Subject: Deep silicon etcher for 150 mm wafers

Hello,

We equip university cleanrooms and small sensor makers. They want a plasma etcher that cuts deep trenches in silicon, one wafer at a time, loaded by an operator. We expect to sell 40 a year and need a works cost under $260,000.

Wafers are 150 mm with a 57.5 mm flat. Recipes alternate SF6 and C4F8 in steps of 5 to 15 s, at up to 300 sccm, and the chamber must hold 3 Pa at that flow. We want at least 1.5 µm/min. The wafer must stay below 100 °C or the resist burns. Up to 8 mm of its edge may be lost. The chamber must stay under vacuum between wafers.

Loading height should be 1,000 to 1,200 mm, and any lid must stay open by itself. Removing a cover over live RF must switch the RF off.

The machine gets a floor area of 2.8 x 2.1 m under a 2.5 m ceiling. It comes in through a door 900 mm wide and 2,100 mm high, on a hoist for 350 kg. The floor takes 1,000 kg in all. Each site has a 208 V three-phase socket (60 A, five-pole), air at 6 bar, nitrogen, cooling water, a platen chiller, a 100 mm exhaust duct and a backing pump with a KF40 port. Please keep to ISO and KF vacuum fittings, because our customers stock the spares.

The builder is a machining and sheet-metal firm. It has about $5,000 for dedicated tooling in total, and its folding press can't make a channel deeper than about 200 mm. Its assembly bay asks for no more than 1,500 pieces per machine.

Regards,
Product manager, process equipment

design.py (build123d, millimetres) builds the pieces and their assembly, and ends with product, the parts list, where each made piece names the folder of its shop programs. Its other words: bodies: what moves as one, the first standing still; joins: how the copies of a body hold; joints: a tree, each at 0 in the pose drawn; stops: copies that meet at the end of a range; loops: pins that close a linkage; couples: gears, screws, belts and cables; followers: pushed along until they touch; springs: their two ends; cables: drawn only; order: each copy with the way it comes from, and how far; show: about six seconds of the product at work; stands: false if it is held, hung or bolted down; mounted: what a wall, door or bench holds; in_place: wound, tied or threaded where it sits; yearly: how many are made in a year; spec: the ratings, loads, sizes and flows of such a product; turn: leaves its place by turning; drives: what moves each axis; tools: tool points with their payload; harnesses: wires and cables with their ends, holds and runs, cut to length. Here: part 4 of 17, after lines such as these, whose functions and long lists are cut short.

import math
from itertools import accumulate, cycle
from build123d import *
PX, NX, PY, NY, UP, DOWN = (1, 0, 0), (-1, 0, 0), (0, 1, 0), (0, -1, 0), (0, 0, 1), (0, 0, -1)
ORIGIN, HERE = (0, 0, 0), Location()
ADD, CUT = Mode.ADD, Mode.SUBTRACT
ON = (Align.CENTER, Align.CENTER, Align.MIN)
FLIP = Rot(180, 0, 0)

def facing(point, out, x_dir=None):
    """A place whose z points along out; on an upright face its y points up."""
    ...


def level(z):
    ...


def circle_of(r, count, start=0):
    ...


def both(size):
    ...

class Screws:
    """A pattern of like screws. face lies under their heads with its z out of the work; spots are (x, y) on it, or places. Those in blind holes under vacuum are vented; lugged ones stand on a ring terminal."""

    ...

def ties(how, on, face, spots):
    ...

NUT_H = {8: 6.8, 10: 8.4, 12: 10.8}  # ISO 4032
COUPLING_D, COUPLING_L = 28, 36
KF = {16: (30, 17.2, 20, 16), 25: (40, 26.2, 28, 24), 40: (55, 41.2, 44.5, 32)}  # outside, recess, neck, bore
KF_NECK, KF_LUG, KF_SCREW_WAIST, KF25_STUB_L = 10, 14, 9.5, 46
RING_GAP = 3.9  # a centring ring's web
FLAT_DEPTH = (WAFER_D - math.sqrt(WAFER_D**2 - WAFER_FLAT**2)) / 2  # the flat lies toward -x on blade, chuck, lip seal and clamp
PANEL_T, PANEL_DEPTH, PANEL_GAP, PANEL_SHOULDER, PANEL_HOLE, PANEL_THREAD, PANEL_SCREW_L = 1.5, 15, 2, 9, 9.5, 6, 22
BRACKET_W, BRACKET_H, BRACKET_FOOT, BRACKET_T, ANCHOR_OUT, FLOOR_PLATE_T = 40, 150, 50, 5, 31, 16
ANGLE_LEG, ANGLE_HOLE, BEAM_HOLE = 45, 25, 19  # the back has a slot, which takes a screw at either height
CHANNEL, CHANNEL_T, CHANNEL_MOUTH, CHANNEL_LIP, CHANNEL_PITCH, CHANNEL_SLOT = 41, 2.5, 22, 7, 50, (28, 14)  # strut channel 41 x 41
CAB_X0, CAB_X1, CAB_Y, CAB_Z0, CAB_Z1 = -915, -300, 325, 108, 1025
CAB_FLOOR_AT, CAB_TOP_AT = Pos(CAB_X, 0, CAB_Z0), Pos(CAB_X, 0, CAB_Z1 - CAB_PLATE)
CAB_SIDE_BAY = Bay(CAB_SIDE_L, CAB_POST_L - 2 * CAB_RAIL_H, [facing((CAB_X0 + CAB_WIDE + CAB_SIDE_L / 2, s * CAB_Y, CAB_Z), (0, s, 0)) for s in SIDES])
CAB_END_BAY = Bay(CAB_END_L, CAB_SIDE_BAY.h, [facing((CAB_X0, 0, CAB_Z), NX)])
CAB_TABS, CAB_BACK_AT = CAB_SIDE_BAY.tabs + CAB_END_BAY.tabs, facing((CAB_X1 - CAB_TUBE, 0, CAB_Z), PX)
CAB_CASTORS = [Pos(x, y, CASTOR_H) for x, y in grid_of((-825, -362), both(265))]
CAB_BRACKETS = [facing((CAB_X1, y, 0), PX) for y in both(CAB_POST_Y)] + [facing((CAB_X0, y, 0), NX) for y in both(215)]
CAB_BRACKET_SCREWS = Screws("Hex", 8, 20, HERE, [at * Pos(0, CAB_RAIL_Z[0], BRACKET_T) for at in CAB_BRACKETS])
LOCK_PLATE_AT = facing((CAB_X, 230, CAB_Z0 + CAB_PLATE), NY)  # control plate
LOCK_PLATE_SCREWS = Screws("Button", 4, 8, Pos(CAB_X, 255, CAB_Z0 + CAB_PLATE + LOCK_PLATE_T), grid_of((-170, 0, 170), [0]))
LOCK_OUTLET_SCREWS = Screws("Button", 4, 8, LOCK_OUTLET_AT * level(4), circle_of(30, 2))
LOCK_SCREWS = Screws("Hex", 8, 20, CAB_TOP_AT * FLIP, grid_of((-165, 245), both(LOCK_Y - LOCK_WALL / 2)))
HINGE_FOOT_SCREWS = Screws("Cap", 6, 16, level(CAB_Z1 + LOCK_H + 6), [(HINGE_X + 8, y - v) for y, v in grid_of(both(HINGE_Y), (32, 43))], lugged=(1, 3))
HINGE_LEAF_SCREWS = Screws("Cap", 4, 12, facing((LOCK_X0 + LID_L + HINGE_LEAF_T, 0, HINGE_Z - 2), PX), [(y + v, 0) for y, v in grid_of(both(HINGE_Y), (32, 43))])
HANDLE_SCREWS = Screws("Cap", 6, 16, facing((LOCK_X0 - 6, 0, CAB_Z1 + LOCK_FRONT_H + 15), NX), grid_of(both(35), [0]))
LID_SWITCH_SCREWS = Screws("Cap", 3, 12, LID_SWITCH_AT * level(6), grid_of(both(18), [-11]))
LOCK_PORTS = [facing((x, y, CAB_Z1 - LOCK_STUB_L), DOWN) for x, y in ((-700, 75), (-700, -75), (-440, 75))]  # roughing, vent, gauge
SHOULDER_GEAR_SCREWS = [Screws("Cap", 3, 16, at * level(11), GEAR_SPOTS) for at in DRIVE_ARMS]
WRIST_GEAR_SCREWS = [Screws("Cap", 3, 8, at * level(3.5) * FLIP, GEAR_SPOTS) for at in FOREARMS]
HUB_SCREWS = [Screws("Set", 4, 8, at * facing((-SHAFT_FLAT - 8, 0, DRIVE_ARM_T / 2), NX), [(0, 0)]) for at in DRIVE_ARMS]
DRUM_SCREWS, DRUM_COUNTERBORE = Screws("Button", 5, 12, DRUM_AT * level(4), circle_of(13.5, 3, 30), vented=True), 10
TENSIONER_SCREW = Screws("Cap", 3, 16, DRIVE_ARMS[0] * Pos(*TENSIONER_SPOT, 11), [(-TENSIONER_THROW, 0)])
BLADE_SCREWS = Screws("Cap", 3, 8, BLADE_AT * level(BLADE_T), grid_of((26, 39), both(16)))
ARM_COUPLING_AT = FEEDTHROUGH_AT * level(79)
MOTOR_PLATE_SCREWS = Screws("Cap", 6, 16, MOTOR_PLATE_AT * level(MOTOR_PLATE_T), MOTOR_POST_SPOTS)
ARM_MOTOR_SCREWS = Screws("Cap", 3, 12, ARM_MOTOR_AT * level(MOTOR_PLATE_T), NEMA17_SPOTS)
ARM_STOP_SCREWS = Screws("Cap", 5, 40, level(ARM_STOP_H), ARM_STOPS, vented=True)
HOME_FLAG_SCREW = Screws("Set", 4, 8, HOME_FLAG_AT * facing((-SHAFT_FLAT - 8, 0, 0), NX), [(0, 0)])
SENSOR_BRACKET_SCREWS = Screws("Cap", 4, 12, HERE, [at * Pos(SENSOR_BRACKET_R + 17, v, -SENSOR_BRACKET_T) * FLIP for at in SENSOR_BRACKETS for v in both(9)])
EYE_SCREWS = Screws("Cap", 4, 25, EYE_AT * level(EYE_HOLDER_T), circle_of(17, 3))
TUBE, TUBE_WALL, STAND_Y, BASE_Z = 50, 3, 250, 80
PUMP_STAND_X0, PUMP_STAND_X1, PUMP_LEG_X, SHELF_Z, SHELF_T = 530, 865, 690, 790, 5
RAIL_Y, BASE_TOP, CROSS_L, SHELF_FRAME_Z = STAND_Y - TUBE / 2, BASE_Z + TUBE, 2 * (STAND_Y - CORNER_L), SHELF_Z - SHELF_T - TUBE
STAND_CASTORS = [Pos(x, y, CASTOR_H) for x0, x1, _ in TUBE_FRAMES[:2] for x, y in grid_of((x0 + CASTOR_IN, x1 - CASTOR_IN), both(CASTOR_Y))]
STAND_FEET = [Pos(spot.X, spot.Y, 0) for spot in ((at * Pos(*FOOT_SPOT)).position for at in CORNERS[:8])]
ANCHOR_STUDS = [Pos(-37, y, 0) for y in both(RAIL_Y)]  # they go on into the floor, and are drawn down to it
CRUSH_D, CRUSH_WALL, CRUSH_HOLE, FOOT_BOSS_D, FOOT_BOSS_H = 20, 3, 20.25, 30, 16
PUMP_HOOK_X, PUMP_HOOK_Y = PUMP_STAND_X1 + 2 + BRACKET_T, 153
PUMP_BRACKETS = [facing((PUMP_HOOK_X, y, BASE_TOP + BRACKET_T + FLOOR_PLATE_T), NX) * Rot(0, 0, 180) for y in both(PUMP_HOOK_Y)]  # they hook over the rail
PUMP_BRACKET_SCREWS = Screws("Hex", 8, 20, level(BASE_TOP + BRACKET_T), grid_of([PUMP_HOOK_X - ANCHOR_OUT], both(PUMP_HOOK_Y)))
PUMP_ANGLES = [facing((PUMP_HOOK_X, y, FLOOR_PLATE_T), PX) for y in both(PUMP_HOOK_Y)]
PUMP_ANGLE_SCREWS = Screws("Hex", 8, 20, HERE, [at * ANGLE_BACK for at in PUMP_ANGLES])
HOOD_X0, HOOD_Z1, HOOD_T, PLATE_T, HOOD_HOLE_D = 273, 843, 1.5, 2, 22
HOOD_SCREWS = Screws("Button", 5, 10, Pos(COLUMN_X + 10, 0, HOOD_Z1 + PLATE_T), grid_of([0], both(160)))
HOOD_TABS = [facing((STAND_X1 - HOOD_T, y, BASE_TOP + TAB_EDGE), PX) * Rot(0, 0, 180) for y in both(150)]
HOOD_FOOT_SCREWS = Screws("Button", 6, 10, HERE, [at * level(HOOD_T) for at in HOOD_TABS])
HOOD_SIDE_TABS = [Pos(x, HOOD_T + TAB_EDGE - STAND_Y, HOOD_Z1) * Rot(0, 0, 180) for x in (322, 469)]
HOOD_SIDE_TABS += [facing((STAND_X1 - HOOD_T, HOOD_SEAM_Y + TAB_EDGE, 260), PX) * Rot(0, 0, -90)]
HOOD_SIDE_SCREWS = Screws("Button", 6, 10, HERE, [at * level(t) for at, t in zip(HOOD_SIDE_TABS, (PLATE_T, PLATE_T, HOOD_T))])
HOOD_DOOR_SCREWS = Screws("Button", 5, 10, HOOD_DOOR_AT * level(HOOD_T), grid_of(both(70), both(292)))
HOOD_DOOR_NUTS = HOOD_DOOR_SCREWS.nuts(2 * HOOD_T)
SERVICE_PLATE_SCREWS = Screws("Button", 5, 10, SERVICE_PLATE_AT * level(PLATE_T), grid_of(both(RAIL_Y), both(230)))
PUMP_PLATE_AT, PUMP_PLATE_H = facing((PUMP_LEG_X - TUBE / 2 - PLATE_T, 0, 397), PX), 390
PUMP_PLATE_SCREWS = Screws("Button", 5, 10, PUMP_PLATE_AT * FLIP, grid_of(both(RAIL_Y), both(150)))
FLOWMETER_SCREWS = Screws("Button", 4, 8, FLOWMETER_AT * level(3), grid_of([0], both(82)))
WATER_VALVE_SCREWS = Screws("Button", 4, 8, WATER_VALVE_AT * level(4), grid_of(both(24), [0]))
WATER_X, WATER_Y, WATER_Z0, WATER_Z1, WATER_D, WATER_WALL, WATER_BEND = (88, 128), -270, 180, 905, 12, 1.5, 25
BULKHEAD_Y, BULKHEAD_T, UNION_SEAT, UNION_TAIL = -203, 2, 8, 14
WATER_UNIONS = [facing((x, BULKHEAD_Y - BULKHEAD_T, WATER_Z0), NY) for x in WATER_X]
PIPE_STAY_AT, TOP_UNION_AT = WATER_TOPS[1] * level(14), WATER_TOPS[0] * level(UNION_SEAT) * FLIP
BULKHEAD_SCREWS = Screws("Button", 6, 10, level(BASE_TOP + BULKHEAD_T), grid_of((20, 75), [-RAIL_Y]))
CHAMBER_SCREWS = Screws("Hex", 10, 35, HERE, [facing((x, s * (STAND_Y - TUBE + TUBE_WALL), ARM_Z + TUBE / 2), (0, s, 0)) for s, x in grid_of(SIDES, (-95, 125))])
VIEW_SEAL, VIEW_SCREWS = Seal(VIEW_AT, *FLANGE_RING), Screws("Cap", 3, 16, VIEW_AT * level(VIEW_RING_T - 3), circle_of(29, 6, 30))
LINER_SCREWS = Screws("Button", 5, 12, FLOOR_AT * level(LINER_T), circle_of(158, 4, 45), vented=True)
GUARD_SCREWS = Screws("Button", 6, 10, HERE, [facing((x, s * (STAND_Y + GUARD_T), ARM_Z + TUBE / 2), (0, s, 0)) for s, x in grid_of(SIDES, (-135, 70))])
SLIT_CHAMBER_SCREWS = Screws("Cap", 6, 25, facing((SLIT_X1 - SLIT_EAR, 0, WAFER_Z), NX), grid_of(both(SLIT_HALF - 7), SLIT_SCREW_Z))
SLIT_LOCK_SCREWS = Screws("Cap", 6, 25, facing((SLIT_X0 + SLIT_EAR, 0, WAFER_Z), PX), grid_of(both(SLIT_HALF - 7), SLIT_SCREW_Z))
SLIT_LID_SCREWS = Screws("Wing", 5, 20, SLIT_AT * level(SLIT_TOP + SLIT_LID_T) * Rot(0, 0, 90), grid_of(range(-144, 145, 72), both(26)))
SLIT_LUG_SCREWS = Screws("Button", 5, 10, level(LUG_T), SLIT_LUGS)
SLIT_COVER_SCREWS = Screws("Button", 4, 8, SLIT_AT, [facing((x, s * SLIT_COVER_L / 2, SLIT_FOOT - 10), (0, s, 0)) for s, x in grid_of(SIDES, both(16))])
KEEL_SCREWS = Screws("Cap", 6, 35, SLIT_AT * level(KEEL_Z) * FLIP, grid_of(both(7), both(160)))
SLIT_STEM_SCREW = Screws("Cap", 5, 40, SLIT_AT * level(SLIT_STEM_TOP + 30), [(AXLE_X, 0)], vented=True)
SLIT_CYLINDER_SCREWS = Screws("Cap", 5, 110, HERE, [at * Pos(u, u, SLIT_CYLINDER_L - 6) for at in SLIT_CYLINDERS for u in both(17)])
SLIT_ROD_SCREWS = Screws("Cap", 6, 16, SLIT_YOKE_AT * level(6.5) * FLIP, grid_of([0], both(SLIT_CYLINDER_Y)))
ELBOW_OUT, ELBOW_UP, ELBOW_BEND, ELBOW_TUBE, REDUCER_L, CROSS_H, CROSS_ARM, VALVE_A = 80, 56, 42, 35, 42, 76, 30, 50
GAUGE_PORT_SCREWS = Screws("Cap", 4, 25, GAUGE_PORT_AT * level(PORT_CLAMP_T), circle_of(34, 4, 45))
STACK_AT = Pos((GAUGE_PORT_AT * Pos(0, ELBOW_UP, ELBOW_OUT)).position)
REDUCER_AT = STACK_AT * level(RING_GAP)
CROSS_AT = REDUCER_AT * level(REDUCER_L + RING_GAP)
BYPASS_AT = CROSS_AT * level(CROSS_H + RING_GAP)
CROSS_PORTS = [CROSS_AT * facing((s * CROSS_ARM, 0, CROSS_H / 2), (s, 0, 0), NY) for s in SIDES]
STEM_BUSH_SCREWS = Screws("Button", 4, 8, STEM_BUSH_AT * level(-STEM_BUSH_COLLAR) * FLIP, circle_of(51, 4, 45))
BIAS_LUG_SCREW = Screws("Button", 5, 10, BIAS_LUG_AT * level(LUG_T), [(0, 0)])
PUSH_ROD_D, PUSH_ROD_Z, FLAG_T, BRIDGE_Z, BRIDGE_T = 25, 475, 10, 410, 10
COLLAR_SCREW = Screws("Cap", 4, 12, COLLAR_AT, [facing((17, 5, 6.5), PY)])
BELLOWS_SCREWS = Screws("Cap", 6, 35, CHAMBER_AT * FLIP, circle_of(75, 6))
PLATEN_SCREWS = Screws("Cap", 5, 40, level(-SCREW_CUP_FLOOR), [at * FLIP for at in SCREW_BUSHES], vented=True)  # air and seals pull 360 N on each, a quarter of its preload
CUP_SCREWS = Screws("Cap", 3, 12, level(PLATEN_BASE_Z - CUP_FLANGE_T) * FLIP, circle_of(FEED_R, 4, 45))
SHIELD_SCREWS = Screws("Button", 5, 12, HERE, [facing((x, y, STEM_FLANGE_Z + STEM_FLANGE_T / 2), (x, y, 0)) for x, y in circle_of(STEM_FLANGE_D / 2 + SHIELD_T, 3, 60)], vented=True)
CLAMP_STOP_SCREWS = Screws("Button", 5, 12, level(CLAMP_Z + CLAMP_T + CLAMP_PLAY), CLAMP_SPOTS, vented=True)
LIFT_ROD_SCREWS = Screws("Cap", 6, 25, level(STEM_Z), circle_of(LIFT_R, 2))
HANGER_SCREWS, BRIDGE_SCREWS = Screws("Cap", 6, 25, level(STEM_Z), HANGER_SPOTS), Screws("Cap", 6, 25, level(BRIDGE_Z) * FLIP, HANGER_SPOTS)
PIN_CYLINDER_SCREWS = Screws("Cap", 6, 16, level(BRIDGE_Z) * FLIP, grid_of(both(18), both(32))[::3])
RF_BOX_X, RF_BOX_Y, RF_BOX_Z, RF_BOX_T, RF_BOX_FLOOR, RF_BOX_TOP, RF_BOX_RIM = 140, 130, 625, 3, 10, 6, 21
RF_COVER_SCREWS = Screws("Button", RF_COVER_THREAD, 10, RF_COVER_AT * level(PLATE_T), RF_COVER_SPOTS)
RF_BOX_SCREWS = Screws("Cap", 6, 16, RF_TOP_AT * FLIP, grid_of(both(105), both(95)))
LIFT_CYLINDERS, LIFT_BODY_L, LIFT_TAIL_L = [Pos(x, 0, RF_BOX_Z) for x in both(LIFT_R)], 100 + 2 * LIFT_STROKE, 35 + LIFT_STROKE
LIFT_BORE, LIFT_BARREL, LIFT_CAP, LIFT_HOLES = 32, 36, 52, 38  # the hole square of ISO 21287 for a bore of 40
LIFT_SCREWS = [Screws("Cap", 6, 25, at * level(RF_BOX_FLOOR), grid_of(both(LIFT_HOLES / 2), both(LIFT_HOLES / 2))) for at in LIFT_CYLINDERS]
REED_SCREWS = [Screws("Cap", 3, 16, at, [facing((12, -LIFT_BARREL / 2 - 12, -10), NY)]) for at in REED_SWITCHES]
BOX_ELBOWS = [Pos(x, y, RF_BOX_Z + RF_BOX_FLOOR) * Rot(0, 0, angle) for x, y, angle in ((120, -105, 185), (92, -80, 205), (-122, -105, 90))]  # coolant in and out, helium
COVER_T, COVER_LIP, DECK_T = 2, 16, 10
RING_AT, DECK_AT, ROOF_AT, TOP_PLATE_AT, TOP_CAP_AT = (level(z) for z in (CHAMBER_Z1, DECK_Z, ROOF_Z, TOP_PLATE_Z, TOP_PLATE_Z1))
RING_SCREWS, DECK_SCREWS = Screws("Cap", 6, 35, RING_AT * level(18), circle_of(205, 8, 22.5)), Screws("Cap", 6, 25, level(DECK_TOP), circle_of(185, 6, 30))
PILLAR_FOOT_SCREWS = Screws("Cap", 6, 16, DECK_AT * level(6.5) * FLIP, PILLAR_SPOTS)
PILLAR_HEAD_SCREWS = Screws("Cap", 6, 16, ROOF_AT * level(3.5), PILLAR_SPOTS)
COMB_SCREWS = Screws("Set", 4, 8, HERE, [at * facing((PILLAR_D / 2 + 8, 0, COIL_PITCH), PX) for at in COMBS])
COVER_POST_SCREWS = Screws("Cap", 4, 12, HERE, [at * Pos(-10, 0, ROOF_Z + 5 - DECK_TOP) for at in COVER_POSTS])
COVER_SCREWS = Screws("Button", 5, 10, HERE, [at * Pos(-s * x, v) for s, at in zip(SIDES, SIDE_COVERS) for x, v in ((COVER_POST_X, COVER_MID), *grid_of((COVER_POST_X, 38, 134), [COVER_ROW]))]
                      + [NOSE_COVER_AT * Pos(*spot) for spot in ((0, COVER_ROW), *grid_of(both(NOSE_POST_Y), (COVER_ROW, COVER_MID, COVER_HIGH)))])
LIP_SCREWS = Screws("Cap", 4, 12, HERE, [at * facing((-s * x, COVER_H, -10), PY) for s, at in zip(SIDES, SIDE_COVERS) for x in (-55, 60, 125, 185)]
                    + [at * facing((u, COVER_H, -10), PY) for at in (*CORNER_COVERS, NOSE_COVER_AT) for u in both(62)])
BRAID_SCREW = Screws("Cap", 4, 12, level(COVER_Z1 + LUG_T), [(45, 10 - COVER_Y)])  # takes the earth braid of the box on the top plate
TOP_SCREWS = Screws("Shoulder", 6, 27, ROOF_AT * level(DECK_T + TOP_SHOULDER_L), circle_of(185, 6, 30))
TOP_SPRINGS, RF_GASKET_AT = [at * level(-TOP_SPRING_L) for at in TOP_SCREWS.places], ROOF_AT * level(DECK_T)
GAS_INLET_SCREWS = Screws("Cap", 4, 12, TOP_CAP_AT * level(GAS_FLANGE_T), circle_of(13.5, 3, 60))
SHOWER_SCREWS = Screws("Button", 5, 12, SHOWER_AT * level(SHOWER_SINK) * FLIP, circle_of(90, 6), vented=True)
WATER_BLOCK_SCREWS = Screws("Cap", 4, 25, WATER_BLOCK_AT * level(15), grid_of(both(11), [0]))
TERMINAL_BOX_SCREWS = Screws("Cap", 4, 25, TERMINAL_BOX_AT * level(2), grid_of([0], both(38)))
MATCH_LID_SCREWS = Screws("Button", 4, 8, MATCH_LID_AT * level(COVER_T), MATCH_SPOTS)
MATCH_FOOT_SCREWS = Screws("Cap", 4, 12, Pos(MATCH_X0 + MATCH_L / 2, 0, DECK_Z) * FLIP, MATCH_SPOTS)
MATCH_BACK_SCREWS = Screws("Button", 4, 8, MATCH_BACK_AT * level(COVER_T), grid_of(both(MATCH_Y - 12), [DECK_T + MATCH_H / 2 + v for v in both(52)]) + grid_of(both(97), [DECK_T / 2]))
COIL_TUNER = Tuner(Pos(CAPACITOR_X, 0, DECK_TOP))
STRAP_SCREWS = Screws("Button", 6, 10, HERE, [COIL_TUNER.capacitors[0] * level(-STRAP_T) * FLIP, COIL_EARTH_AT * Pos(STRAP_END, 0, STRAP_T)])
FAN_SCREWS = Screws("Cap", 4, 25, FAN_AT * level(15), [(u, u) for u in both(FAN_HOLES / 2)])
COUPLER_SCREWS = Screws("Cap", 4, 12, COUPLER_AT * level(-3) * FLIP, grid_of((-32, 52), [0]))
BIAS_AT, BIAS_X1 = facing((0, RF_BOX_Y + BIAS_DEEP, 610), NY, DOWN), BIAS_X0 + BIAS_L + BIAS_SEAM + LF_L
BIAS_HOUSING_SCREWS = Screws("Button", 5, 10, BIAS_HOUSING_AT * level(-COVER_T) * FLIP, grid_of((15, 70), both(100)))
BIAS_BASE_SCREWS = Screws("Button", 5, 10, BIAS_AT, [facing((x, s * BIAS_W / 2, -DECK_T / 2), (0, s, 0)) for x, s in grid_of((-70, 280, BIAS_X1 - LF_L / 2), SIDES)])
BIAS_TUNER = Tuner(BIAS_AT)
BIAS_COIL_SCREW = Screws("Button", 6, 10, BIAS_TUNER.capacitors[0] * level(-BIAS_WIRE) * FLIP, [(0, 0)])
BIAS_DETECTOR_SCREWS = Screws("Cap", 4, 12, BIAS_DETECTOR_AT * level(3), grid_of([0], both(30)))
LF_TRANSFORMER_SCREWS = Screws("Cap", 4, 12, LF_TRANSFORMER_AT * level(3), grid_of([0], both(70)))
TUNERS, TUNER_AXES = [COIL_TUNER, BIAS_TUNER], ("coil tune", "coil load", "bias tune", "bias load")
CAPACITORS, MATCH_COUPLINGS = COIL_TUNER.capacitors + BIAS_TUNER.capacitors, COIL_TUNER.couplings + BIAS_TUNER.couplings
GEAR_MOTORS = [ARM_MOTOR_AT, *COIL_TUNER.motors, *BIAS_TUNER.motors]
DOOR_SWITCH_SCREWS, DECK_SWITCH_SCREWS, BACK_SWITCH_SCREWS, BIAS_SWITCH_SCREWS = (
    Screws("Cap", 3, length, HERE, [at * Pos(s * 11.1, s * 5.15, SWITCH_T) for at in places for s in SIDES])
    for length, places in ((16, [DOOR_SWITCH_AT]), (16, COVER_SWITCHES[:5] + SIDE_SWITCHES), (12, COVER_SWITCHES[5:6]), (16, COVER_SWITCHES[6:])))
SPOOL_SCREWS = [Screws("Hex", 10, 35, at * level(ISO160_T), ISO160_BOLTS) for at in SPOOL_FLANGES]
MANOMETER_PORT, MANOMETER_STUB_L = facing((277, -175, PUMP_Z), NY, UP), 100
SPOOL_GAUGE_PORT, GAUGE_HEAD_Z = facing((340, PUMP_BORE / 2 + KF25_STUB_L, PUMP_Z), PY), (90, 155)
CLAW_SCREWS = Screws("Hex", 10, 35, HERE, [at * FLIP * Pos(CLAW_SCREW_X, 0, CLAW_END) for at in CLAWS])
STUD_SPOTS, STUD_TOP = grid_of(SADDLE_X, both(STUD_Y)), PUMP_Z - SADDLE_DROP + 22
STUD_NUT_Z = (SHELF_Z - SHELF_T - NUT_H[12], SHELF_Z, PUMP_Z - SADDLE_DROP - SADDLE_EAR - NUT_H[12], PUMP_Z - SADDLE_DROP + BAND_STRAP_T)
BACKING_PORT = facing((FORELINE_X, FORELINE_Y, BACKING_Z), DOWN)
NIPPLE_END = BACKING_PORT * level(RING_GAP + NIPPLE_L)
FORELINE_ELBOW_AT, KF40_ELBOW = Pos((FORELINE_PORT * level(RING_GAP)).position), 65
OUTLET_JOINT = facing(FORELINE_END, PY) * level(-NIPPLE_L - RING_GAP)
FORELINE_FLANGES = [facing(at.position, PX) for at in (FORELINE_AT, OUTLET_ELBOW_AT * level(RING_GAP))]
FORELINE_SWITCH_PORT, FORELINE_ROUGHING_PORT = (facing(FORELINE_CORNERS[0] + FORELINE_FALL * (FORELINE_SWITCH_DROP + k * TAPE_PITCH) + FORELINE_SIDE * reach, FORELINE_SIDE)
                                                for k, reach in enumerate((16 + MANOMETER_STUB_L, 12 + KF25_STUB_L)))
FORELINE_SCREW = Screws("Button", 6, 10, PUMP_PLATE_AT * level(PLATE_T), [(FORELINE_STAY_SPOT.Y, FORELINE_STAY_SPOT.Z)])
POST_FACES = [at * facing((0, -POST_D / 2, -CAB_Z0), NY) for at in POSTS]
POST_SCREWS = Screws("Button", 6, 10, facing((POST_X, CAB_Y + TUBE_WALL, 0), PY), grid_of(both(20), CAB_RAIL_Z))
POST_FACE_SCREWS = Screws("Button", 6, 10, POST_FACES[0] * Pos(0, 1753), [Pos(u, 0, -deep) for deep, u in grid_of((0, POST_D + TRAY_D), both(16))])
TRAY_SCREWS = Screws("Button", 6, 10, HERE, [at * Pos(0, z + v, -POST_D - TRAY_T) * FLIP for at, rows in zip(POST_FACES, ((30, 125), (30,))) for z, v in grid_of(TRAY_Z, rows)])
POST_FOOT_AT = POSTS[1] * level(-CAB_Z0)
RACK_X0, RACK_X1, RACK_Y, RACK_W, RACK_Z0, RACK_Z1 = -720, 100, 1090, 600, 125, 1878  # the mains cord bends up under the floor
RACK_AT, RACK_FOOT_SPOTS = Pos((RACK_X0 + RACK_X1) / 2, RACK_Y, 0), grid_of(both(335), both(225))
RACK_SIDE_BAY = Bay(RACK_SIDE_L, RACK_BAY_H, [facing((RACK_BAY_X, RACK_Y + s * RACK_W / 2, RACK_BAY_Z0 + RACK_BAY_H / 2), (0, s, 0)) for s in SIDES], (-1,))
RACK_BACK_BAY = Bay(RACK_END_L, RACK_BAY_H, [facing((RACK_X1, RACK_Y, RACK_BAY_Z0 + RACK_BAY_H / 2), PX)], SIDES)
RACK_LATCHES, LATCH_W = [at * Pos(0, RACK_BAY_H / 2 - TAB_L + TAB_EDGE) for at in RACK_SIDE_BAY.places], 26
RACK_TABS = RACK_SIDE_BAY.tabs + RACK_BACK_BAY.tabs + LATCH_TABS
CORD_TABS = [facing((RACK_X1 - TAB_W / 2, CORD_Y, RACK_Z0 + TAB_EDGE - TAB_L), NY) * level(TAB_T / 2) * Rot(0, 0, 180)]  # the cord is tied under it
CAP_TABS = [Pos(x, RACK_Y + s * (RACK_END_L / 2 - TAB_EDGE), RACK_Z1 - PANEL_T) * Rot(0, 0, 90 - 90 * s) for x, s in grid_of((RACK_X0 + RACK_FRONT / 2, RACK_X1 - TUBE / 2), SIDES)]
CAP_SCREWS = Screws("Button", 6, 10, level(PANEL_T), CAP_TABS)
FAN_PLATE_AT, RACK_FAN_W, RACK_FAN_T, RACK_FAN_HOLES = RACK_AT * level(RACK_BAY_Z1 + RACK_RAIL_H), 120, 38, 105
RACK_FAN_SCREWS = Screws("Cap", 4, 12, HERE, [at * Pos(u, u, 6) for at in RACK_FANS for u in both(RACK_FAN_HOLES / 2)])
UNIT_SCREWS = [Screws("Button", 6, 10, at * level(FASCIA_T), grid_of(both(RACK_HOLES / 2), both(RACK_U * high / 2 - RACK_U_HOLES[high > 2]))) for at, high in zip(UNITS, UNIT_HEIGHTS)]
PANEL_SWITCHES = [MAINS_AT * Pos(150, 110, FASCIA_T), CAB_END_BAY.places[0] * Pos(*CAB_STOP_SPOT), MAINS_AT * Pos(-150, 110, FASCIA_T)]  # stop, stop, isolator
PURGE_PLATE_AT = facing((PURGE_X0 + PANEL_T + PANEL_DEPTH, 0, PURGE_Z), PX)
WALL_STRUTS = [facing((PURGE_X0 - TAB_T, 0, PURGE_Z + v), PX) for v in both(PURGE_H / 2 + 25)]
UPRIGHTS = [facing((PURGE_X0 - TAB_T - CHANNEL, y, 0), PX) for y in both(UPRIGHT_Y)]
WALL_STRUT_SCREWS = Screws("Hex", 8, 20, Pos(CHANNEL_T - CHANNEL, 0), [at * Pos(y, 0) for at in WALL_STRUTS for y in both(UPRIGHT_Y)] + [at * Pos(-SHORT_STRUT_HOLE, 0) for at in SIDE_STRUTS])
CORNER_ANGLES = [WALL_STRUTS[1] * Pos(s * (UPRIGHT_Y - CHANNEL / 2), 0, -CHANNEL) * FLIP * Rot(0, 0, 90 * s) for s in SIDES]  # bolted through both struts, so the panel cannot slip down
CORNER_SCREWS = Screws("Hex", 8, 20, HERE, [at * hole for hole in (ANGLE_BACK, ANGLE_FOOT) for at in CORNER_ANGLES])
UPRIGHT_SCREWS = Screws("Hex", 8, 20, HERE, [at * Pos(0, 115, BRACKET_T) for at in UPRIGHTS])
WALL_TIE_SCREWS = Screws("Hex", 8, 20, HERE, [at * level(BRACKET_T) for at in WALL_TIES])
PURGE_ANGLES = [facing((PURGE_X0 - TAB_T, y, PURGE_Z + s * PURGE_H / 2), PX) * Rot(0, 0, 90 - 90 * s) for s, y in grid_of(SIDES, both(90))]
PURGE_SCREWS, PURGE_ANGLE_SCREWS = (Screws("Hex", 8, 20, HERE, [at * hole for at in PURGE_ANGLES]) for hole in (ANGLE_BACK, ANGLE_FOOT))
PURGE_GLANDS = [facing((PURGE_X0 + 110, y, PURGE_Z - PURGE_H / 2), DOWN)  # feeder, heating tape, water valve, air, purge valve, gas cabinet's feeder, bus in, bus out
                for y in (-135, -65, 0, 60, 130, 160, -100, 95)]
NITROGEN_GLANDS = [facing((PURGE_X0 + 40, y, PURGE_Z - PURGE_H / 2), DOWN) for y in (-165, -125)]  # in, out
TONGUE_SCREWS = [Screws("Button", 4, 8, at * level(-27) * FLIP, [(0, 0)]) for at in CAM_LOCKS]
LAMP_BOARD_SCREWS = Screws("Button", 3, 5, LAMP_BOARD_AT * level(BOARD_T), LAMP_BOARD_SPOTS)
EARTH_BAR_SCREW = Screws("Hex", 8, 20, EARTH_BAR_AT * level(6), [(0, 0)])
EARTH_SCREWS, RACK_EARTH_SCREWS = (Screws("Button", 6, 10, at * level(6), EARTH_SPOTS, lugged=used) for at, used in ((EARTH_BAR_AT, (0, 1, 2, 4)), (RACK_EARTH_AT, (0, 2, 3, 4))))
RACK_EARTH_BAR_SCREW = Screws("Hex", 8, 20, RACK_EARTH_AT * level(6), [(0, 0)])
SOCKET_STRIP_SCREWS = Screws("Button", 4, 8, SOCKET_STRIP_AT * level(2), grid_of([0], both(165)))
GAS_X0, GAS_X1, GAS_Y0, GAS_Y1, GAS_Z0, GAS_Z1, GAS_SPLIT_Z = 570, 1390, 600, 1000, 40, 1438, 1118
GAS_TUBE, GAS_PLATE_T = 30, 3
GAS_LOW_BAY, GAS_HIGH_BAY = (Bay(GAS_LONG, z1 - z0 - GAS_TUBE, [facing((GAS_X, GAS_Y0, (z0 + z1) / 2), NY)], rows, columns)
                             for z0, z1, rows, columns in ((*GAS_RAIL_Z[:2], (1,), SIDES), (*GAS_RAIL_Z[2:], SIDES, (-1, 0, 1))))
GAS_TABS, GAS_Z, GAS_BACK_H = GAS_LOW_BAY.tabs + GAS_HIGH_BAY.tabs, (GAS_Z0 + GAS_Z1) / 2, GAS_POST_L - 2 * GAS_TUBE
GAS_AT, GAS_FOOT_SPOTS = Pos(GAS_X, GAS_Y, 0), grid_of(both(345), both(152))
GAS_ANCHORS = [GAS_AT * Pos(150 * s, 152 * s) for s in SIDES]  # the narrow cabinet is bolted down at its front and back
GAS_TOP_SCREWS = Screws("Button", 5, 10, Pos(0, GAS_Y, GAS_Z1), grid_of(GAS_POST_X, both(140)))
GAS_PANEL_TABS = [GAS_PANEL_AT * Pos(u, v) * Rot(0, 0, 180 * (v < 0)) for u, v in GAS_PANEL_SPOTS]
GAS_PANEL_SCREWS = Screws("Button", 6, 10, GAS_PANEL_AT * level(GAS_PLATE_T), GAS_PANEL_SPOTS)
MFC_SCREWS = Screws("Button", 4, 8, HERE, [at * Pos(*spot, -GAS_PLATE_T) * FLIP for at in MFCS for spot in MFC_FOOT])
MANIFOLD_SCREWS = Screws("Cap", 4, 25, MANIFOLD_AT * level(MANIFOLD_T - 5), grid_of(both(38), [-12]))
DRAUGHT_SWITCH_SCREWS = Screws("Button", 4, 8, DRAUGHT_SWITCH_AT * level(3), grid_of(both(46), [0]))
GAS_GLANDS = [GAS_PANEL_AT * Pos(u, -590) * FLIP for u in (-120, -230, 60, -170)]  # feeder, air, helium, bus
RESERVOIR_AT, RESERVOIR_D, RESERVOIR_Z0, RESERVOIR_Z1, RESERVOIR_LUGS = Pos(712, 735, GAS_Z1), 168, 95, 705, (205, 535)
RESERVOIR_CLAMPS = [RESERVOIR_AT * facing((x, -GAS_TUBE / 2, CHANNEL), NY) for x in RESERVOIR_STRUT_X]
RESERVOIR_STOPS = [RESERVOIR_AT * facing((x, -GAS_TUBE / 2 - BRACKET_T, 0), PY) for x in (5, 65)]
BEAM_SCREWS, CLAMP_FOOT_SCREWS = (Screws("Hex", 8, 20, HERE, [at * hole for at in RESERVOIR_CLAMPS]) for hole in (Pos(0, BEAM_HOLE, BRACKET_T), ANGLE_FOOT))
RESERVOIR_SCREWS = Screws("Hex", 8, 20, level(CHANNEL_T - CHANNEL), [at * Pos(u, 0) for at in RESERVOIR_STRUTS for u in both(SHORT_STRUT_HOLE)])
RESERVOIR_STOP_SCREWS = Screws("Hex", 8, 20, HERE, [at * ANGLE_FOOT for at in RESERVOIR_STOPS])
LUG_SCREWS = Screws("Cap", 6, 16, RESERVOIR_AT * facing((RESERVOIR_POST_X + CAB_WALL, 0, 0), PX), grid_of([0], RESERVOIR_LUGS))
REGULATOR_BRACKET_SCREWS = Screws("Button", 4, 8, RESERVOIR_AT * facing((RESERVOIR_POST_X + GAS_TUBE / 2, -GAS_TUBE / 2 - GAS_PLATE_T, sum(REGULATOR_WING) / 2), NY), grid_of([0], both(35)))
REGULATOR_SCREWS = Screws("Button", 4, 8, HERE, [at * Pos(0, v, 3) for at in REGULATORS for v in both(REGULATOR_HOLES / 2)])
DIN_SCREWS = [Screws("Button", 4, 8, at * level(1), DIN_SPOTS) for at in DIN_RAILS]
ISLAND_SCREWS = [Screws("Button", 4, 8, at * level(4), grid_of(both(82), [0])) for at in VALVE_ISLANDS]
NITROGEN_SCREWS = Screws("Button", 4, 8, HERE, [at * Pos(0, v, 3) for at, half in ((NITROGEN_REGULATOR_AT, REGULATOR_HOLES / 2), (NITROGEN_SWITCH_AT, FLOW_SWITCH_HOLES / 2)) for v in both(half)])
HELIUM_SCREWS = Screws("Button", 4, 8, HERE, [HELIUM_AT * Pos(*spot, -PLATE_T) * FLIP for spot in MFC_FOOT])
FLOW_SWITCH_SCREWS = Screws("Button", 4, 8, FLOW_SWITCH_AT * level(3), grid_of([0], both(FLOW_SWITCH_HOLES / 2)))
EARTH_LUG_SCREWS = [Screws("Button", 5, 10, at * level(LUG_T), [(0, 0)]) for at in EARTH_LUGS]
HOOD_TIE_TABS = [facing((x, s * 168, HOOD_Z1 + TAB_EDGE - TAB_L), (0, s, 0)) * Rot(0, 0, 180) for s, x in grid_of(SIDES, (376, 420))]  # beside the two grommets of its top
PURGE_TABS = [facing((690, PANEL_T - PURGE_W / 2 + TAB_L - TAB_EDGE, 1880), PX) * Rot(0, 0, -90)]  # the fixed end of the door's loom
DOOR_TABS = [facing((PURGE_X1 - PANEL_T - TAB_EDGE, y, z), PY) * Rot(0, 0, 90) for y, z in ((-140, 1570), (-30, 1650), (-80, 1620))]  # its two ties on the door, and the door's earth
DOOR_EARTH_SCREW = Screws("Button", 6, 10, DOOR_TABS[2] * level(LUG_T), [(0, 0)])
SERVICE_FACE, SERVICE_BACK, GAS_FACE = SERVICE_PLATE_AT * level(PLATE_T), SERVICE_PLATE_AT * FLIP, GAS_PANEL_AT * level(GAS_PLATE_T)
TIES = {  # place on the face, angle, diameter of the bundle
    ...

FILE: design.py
    **ties("slots", "Fan plate-1", FAN_PLATE_AT * FLIP, {"supply cores": (-70, -165, 180, 18.5), "rack earth": (-190, -230, 0, 4.5)}),
    **ties("slots", "Fan plate-1", FAN_PLATE_AT * level(PLATE_T), {"fans 1": (130, 60, 270, 4), "fans 2": (130, -145, 270, 8)}),
    **ties("mount", "Operator post-2", POST_FACES[1], {"post 1": (0, 1275, 90, 13.5), "post 2": (0, 1595, 90, 13.5), "post 3": (0, 1915, 90, 10.5)}),
    **ties("slots", "Service plate-1", SERVICE_FACE, {"lower 2": (-2, -120, 90, 15), "lower 3": (-2, -40, 90, 15), "feeder 1": (24, -120, 90, 17), "feeder 2": (24, -10, 90, 17),
           "hood mains 1": (66, -120, 90, 9), "hood mains 2": (66, -10, 90, 9), "heaters 8": (88, -70, 90, 15.5), "heaters 9": (88, 30, 90, 15.5), "pump side 2": (-192, -125, 90, 9),
           "island lead": (-160, 40, 0, 7), "lock air 1": (-172, 190, 90, 6), "roughing air": (-195, 120, 90, 4), "vent 2": (180, -210, 90, 6), "spool air": (192, 130, 90, 8)}),
    **ties("mount", "Service plate-1", SERVICE_FACE, {"link 1": (46, -45, 270, 13), "link 2": (46, -145, 270, 13)}),
    **ties("mount", "Service plate-1", SERVICE_BACK, {"lower 1": (-10, 250, 270, 14), "pin leads": (30, 250, 270, 6), "lift air": (-40, -20, 300, 6), "pin air": (-112, 248, 90, 4),
           "heaters 6": (120, -200, 90, 15.5), "heaters 7": (99, 110, 90, 15.5)}),
    **ties("bar", HOOD_TIE_TABS[0], HOOD_TIE_TABS[0], {"near 1": (-11, 0, 90, 13), "near 2": (11, 0, 270, 4)}),
    **ties("bar", HOOD_TIE_TABS[1], HOOD_TIE_TABS[1], {"near 3": (-11, 0, 90, 7)}),
    **ties("bar", HOOD_TIE_TABS[2], HOOD_TIE_TABS[2], {"far 1": (11, 0, 270, 8), "far 2": (-11, 0, 90, 5.5)}),
    **ties("bar", HOOD_TIE_TABS[3], HOOD_TIE_TABS[3], {"far 3": (-11, 0, 90, 7.5), "far 4": (11, 0, 270, 6)}),
    **ties("mount", "RF box wall-1", facing((-RF_BOX_X, 0, 0), NX), {"heaters 1": (70, 810, 180, 9), "heaters 2": (-70, 800, 180, 9)}),
    **ties("mount", "RF box wall-1", facing((0, RF_BOX_Y, 0), PY), {"heaters 3": (70, 790, 180, 11.5), "heaters 4": (-90, 790, 180, 11.5)}),
    **ties("mount", "RF box side-1", facing((RF_BOX_X, 0, 0), PX), {"heaters 5": (-50, 810, 0, 9)}),
    **ties("mount", "RF box wall-1", facing((RF_BOX_T - RF_BOX_X, 0, 0), PX), {"RF door 1": (-112, 800, 270, 4.5), "RF door 2": (-112, 730, 270, 4.5)}),
    **ties("bar", "Lift cylinder-1", LIFT_CYLINDERS[0] * facing((0, -LIFT_BARREL / 2, 0), NY), {"lift 1": (0, -224, 270, 3)}),
    **ties("bar", "Lift cylinder-2", LIFT_CYLINDERS[1] * facing((0, -LIFT_BARREL / 2, 0), NY), {"lift 2": (0, -224, 270, 3)}),
    **ties("bar", "Pin cylinder-1", Rot(0, 0, -45) * facing((0, 11, BRIDGE_Z), PY), {"pin cap": (0, -99, 270, 6)}),
    **ties("mount", "Base rail-1", level(BASE_TOP), {"base 1": (-100, -210, 180, 16)}),
    **ties("mount", "Base rail-1", facing((0, TUBE - STAND_Y, 0), PY), {"base 2": (60, 118, 0, 8), "base 3": (-165, 105, 180, 11)}),
    **ties("mount", "Source deck-1", DECK_AT * level(DECK_T), {"detector 1": (483, -137, 180, 2), "deck 1": (478, -120, 180, 2.5), "deck 2": (360, -120, 180, 2.5), "deck 3": (205, -125, 210, 2.5),
           "deck 4": (25, -205, 180, 2.5), "deck 5": (-168, -45, 90, 2.5), "deck 6": (428, 0, 90, 2.5), "deck 7": (478, 122, 180, 2), "deck 8": (360, 120, 180, 2.5), "deck 9": (205, 120, 150, 2.5),
           "deck 10": (25, 205, 180, 2.5)}),

    **ties("mount", "Bias base-1", BIAS_AT, {"bias 1": (310, 45, 270, 3.5), "bias 2": (310, -45, 270, 3.5), "bias 3": (120, -126, 180, 2), "bias 4": (45, -60, 90, 2),
           "detector 2": (160, -118, 180, 2), "detector 3": (90, -70, 90, 2), "bias 5": (10, 30, 180, 2), "LF 1": (220, 122, 180, 3), "LF 2": (50, 122, 180, 3)}),
    **ties("mount", "Cabinet top-1", CAB_TOP_AT * FLIP, {"lock 1": (-70, 145, 180, 3.5), "lock 2": (-160, 50, 270, 3.5), "lock 3": (-160, -110, 270, 3.5), "lid lead": (-70, 172, 180, 2),
           "stop 1": (-190, 90, 270, 5), "stop 2": (-190, -110, 270, 5)}),
    **ties("slots", "Lock control plate-1", LOCK_PLATE_AT, {"lock 4": (-105, 550, 270, 8.5), "lock 5": (-35, 550, 270, 9), "arm leads": (40, 560, 270, 5.5), "stop 3": (-180, 530, 270, 5),
           "lock feeder": (105, 240, 90, 16), "slit lead 2": (170, 300, 270, 3.5), "slit lead 3": (20, 240, 180, 3.5), "lock valves 1": (-170, 220, 90, 8), "lock valves 2": (-170, 390, 90, 8)}),
    **ties("slots", "Pump plate-1", PUMP_PLATE_AT * FLIP, {"pump side 1": (-140, 170, 90, 9), "backing air": (-112, 170, 90, 4)}),
    **ties("mount", "Pump shelf-1", level(SHELF_Z), {"shelf": (815, -205, 30, 12), "pump bond": (840, -165, 30, 5)}),
    **ties("mount", "Pump leg-2", facing((PUMP_LEG_X, STAND_Y, 0), PY), {"pump leg 1": (0, 300, 90, 12), "pump leg 2": (0, 560, 90, 12)}),
    **ties("mount", "Cabinet back panel-1", CAB_BACK_AT, {"slit air 1": (-225, -136, 90, 8), "slit air 2": (-170, 64, 75, 8), "slit lead 1": (-60, 54, 315, 3.5), "vent 3": (235, -261, 90, 6),
           "lock air 3": (-235, -261, 0, 6)}),
    **ties("mount", "Cabinet back panel-1", CAB_BACK_AT * level(-PANEL_T) * FLIP, {"vent 4": (100, -54, 240, 6), "vent 5": (-60, -254, 225, 6)}),
    **ties("mount", "Pump plate-1", PUMP_PLATE_AT * level(PLATE_T), {"vent 1": (138, -175, 270, 6)}),
    **ties("mount", "Base rail-2", facing((0, STAND_Y, 0), PY), {"base 4": (-165, 105, 0, 6), "base 5": (60, 118, 0, 6)}),
    **ties("bar", "Upright strut-2", UPRIGHTS[1], {"nitrogen 1": (12, 400, 90, 6), "nitrogen 2": (12, 900, 90, 6), "nitrogen 3": (10, 1270, 90, 6), "nitrogen 4": (-10, 1240, 270, 6)}),
    **ties("bar", "Water pipe-1", facing((0, WATER_Y - WATER_D / 2, 0), NY), {"lock air 2": (88, 470, 235, 6)}),
    **ties("bar", "Wall strut-1", WALL_STRUTS[0] * facing((0, -CHANNEL / 2, -CHANNEL / 2), NY), {"gas bond 1": (-215, 10, 0, 5), "gas bond 2": (230, 10, 0, 5)}),
    **ties("bar", "Gas short rail-5", RESERVOIR_AT * facing((0, GAS_TUBE / 2, 0), PY), {"beam": (28, 56, 0, 8)}),
    **ties("bar", "Reservoir post-1", RESERVOIR_AT * facing((0, GAS_TUBE / 2, 0), PY), {"reservoir post": (-117, 152, 300, 8)}),
    **ties("bar", "Upright strut-1", UPRIGHTS[0], {"link 3": (-5, 300, 90, 13), "link 4": (-5, 700, 90, 13), "link 5": (-5, 1100, 90, 13)}),
    **ties("bar", "Upright strut-1", UPRIGHTS[0] * facing((CHANNEL / 2, 0, -CHANNEL / 2), PX, DOWN), {"bonds 1": (0, 350, 90, 12.5), "bonds 2": (0, 750, 90, 12.5), "bonds 3": (0, 1150, 90, 12.5),
           "tape cord": (-10, 1390, 240, 6)}),
    **ties("bar", "Upright strut-2", UPRIGHTS[1] * facing((-CHANNEL / 2, 0, -CHANNEL / 2), NX, UP), {"strip cord": (0, 1380, 270, 7.5)}),
    **ties("bar", "Upright strut-2", UPRIGHTS[1] * facing((CHANNEL / 2, 0, -CHANNEL / 2), PX, DOWN), {"gas link 2": (-6, 1180, 270, 13), "gas link 3": (-6, 750, 270, 13),
           "gas link 4": (-6, 320, 270, 13)}),
    **ties("slots", "Purge plate-1", PURGE_PLATE_AT, {"purge 3": (-76, -20, 270, 9), "purge 1": (-54, -40, 270, 6), "purge 2": (-30, -20, 270, 6), "link 6": (60, -20, 90, 6.5),
           "link 7": (-8, -40, 90, 6.5), "gas link 1": (110, -40, 270, 6.5), "gas bus 1": (25, 0, 270, 6.5)}),
    **ties("bar", PURGE_TABS[0], PURGE_TABS[0], {"hinge 1": (0, 11, 0, 10)}),
    **ties("bar", DOOR_TABS[0], DOOR_TABS[0], {"hinge 2": (0, -19, 180, 10)}),
    **ties("bar", DOOR_TABS[1], DOOR_TABS[1], {"door": (0, -19, 0, 8.5)}),
    **ties("mount", "Gas stick plate-1", GAS_FACE, {"gas 1": (-150, -370, 90, 6.5), "gas bus 2": (-205, -470, 90, 6.5), "gas 2": (-130, -70, 270, 11.5), "gas 3": (60, -450, 180, 11.5),
           "gas 4": (-90, -460, 180, 11.5), "gas air 1": (110, -230, 90, 10), "gas air 2": (110, 0, 90, 10), "draught 1": (170, -100, 90, 6), "draught 2": (170, 260, 90, 6),
           "draught 3": (-150, 540, 180, 6)}),
}
MOUNTS = [tie for tie in TIES.values() if tie.how == "mount"]

# ---- Patterns that several modules share
PANEL_TABS = CAB_TABS + RACK_TABS + GAS_TABS + GAS_PANEL_TABS + HOOD_TABS + CAP_TABS + HOOD_SIDE_TABS + HOOD_TIE_TABS + PURGE_TABS + DOOR_TABS + CORD_TABS
FLOOR_BRACKETS = CAB_BRACKETS + PUMP_BRACKETS + UPRIGHTS
FLOOR_PLATES = [Pos((at * level(ANCHOR_OUT)).position) for at in CAB_BRACKETS + UPRIGHTS] + [Pos(PUMP_HOOK_X + ANGLE_HOLE, y) for y in both(PUMP_HOOK_Y)]
FLOOR_SCREWS = Screws("Hex", 8, 20, level(FLOOR_PLATE_T + BRACKET_T), FLOOR_PLATES)
CASTORS = CAB_CASTORS + STAND_CASTORS
ANGLE_VALVES = [BYPASS_AT * Rot(0, 0, 20), *(at * level(RING_GAP) for at in LOCK_PORTS[:2])]  # chamber roughing, lock roughing, lock vent
ROUGHING_PORTS = [ANGLE_VALVES[0] * facing((VALVE_A, 0, VALVE_A), PX), FORELINE_ROUGHING_PORT]  # a metal hose between them leads past the turbo pump
ROUGHING_HOSE_ENDS = [at * level(RING_GAP) * FLIP for at in ROUGHING_PORTS]
VENT_PORT = ANGLE_VALVES[2] * facing((VALVE_A, 0, VALVE_A), PX)  # a filter, welded into a stub, takes the lock's vent tube
VENT_STUB_AT, VENT_FILTER_AT = VENT_PORT * level(RING_GAP) * FLIP, VENT_PORT * level(RING_GAP + KF25_STUB_L - 20)
STRUT_ANGLES = PUMP_ANGLES + PURGE_ANGLES + RESERVOIR_CLAMPS + RESERVOIR_STOPS + CORNER_ANGLES
RIVET_NUTS = [at for screws in (CAB_BRACKET_SCREWS, PUMP_BRACKET_SCREWS, PURGE_ANGLE_SCREWS, BEAM_SCREWS, RESERVOIR_STOP_SCREWS) for at in screws.nuts(BRACKET_T)] + RESERVOIR_SCREWS.nuts(CHANNEL_T)
RIVET_NUTS += RACK_EARTH_BAR_SCREW.nuts(6)
CHANNEL_NUTS = [at * Rot(0, 0, turn) for screws, grip, turn in ((WALL_STRUT_SCREWS, CHANNEL_T, 0), (UPRIGHT_SCREWS, BRACKET_T, 0), (WALL_TIE_SCREWS, BRACKET_T, 90), (PURGE_SCREWS, BRACKET_T, 90),
                                                                (EARTH_BAR_SCREW, 6, 90), (CLAMP_FOOT_SCREWS, BRACKET_T, 0)) for at in screws.nuts(grip + CHANNEL_LIP)]
CHANNEL_NUTS += PUMP_ANGLE_SCREWS.nuts(2 * BRACKET_T) + CORNER_SCREWS.nuts(BRACKET_T + CHANNEL_T)
M12_NUTS = [Pos(*spot, z) for z in STUD_NUT_Z for spot in STUD_SPOTS] + [at * level(z) for z in (BASE_TOP, BASE_Z - NUT_H[12]) for at in ANCHOR_STUDS]
M12_NUTS += [at * level(z) for z in (GAS_Z0 + GAS_PLATE_T, GAS_Z0 - NUT_H[12]) for at in GAS_ANCHORS]
UNION_NUTS = [at * level(-t) * FLIP for places, t in ((WATER_UNIONS, BULKHEAD_T), ([PIPE_STAY_AT], 0), (BOX_ELBOWS, RF_BOX_FLOOR), ([TOP_UNION_AT], 16 - UNION_SEAT)) for at in places]
UNION_NUTS += [at * level(-t) * FLIP for places, t in ((PURGE_GLANDS + NITROGEN_GLANDS, PANEL_T), (GAS_GLANDS, GAS_PLATE_T)) for at in places]  # the glands take the same nut
COUPLING_SCREWS = [Screws("Cap", 3, 12, at, [facing((9, 4, z), PY) for z in (5, COUPLING_L - 5)]) for at in (ARM_COUPLING_AT, *MATCH_COUPLINGS)]
FEET = STAND_FEET + [RACK_AT * Pos(*spot) for spot in RACK_FOOT_SPOTS] + [GAS_AT * Pos(*spot) for spot in GAS_FOOT_SPOTS] + [POST_FOOT_AT]
FOOT_NUTS = [at * level(z - NUT_H[12]) for at, z in zip(FEET, [BASE_Z] * 8 + [RACK_Z0 - FOOT_BOSS_H] * 4 + [GAS_Z0] * 4 + [CAB_Z0 - FOOT_BOSS_H])]
FOOT_BOSSES = [at * level(z) for at, z in zip(FEET[8:], [RACK_Z0 - FOOT_BOSS_H] * 4 + [GAS_Z0 + GAS_PLATE_T] * 4 + [CAB_Z0 - FOOT_BOSS_H])]
KF_FACES = {  # the first flange's face at each clamp
    16: [CROSS_PORTS[0] * Rot(0, 0, 45), CROSS_PORTS[1] * Rot(0, 0, 180), MANOMETER_PORT * Rot(0, 0, -90), FORELINE_SWITCH_PORT],
    25: [REDUCER_AT * level(REDUCER_L) * Rot(0, 0, 70), CROSS_AT * level(CROSS_H) * Rot(0, 0, 70), *(at * Rot(0, 0, turn) for at, turn in zip(LOCK_PORTS, (180, 180, 270))),
         ROUGHING_PORTS[0] * Rot(0, 0, 90), ROUGHING_PORTS[1] * Rot(0, 0, 180), SPOOL_GAUGE_PORT * Rot(0, 0, 180), VENT_PORT * Rot(0, 0, 90)],
    40: [STACK_AT * Rot(0, 0, 200), BACKING_PORT * Rot(0, 0, 90), FORELINE_ELBOW_AT, FORELINE_FLANGES[0] * Rot(0, 0, -30), NIPPLE_END * Rot(0, 0, 180),
         FORELINE_FLANGES[1] * Rot(0, 0, 180), OUTLET_JOINT * Rot(0, 0, -90)],
}
KF_JOINTS = {size: [at * level(RING_GAP / 2) for at in faces] for size, faces in KF_FACES.items()}
KF_JAWS = {size: joints + [at * FLIP for at in joints] for size, joints in KF_JOINTS.items()}
KF_SCREWS = {size: [Screws("Wing", 5, 20, at, [facing((KF[size][0] / 2 + KF_LUG, -9, 0), NY)]) for at in joints] for size, joints in KF_JOINTS.items()}


# ======== Features. Each works on the part that is being built.


def placed(piece, places):
    return [at * piece for at in places]


def block(x0, x1, y0, y1, z0, z1, mode=ADD):
    with Locations((x0, y0, z0)):
        Box(x1 - x0, y1 - y0, z1 - z0, align=Align.MIN, mode=mode)


def rod(d, start, way, length, mode=ADD):
    with Locations(facing(start, way)):
        Cylinder(d / 2, length, align=ON, mode=mode)


def discs(d, z0, z1, spots=((0, 0),), mode=ADD, at=HERE):
    """Upright cylinders at spots."""
    with Locations(*[at * Pos(u, v, z0) for u, v in spots]):
        Cylinder(d / 2, z1 - z0, align=ON, mode=mode)


def holes(d, z0, z1, spots=((0, 0),), at=HERE):
    discs(d, z0, z1, spots, CUT, at)


def raise_sketch(sketch, z0, z1, at=HERE, mode=ADD):
    extrude(at * level(z0) * sketch, z1 - z0, dir=Plane(at).z_dir, mode=mode)


def blend(sketch, radius, *corners):
    """Rounds the corners of a sketch that lie nearest to the points given."""
    fillet([sketch.vertices().sort_by_distance((*corner, 0))[0] for corner in corners], radius)


def prism(points, z0, z1, at=HERE, r=0, mode=ADD):
    with BuildSketch() as outline:
        Polygon(*points, align=None)
        if r:
            fillet(outline.vertices(), r)
    raise_sketch(outline.sketch, z0, z1, at, mode)


def slab(w, h, z0, z1, at=HERE, r=0, mode=ADD):
    prism([(-w / 2, -h / 2), (w / 2, -h / 2), (w / 2, h / 2), (-w / 2, h / 2)], z0, z1, at, r, mode)


def hexagon(flats, z0, z1, at=HERE, mode=ADD):
    prism(circle_of(flats / math.sqrt(3), 6), z0, z1, at, mode=mode)


def slots(length, width, z0, z1, spots, angle=0, at=HERE, mode=CUT):
    with BuildSketch() as outline:
        with Locations(*spots):
            SlotOverall(length, width, rotation=angle)
    raise_sketch(outline.sketch, z0, z1, at, mode)


def flatted(d, r=0):
    """A circle with a flat as deep as the wafer's, and corners r."""
    with BuildSketch(mode=Mode.PRIVATE) as outline:
        Circle(d / 2)
        with Locations((FLAT_DEPTH - d, 0)):
            Rectangle(d, d, mode=CUT)
        if r:
            fillet(outline.vertices().group_by(Axis.X)[0], r)
    return outline.sketch


def turned(profile, at=HERE, angle=360, mode=ADD):
    """Revolves a profile of (r, z) about the z of at."""
    with BuildSketch(Plane.XZ) as section:
        Polygon(*profile, align=None)
    revolve(at * section.sketch, Axis(at.position, Plane(at).z_dir), angle, mode=mode)


def ring(d, bore, z0, z1, at=HERE, angle=360, mode=ADD):
    turned([(bore / 2, z0), (d / 2, z0), (d / 2, z1), (bore / 2, z1)], at, angle, mode)


def box_tube(w, h, wall, length):
    slab(w, h, 0, length, r=wall)
    slab(w - 2 * wall, h - 2 * wall, 0, length, mode=CUT)


def pipe(points, d, bore, bend):
    with BuildLine() as path:
        FilletPolyline(*points, radius=bend)
    with BuildSketch(Plane(points[0], z_dir=Vector(points[1]) - Vector(points[0]))) as section:
        Circle(d / 2)
        Circle(bore / 2, mode=CUT)
    sweep(section.sketch, path.wire())


def strip(points, t, z0, z1, at=HERE):
    """Sheet of thickness t, bent along points (its middle line) with an inside radius of t."""
    with BuildSketch() as section:
        with BuildLine():
            FilletPolyline(*points, radius=1.5 * t)
        trace(line_width=t)
    raise_sketch(section.sketch, z0, z1, at)


def fold(a, b, leg, t):
    """Folds a leg toward -z from the edge a to b of a flat that lies left of it, under z = 0. The bend adds 2 t to the flat."""
    along = Vector(*b) - Vector(*a)
    with BuildSketch() as section:
        with Locations((0, -2 * t)):
            Circle(2 * t)
            Circle(t, mode=CUT)
            Rectangle(2 * t, 2 * t, align=Align.MIN, mode=Mode.INTERSECT)
        with Locations((t, -leg)):
            Rectangle(t, leg - 2 * t, align=Align.MIN)
    raise_sketch(section.sketch, 0, along.length, facing((*b, 0), -along))


def tray(w, h, depth, t):
    """A panel with four folded edges; its outer face is z = 0."""
    u, v = w / 2 - 2 * t, h / 2 - 2 * t
    corners = [(-u, -v), (u, -v), (u, v), (-u, v)]
    prism(corners, -t, 0)
    for a, b in zip(corners, corners[1:] + corners[:1]):
        fold(a, b, depth, t)


def bay_panel(bay):
    tray(bay.w - 2 * PANEL_GAP, bay.h - 2 * PANEL_GAP, PANEL_DEPTH, PANEL_T)
    clear(bay.places[0], bay.screws)


def seen_from(at, place):
    """A place of the product in the coordinates of the piece at at."""
    return at.inverse() * place


def bore_at(at, places, d, z0, z1):
    with Locations(*[seen_from(at, place) * level(z0) for place in places]):
        Cylinder(d / 2, z1 - z0, align=ON, mode=CUT)
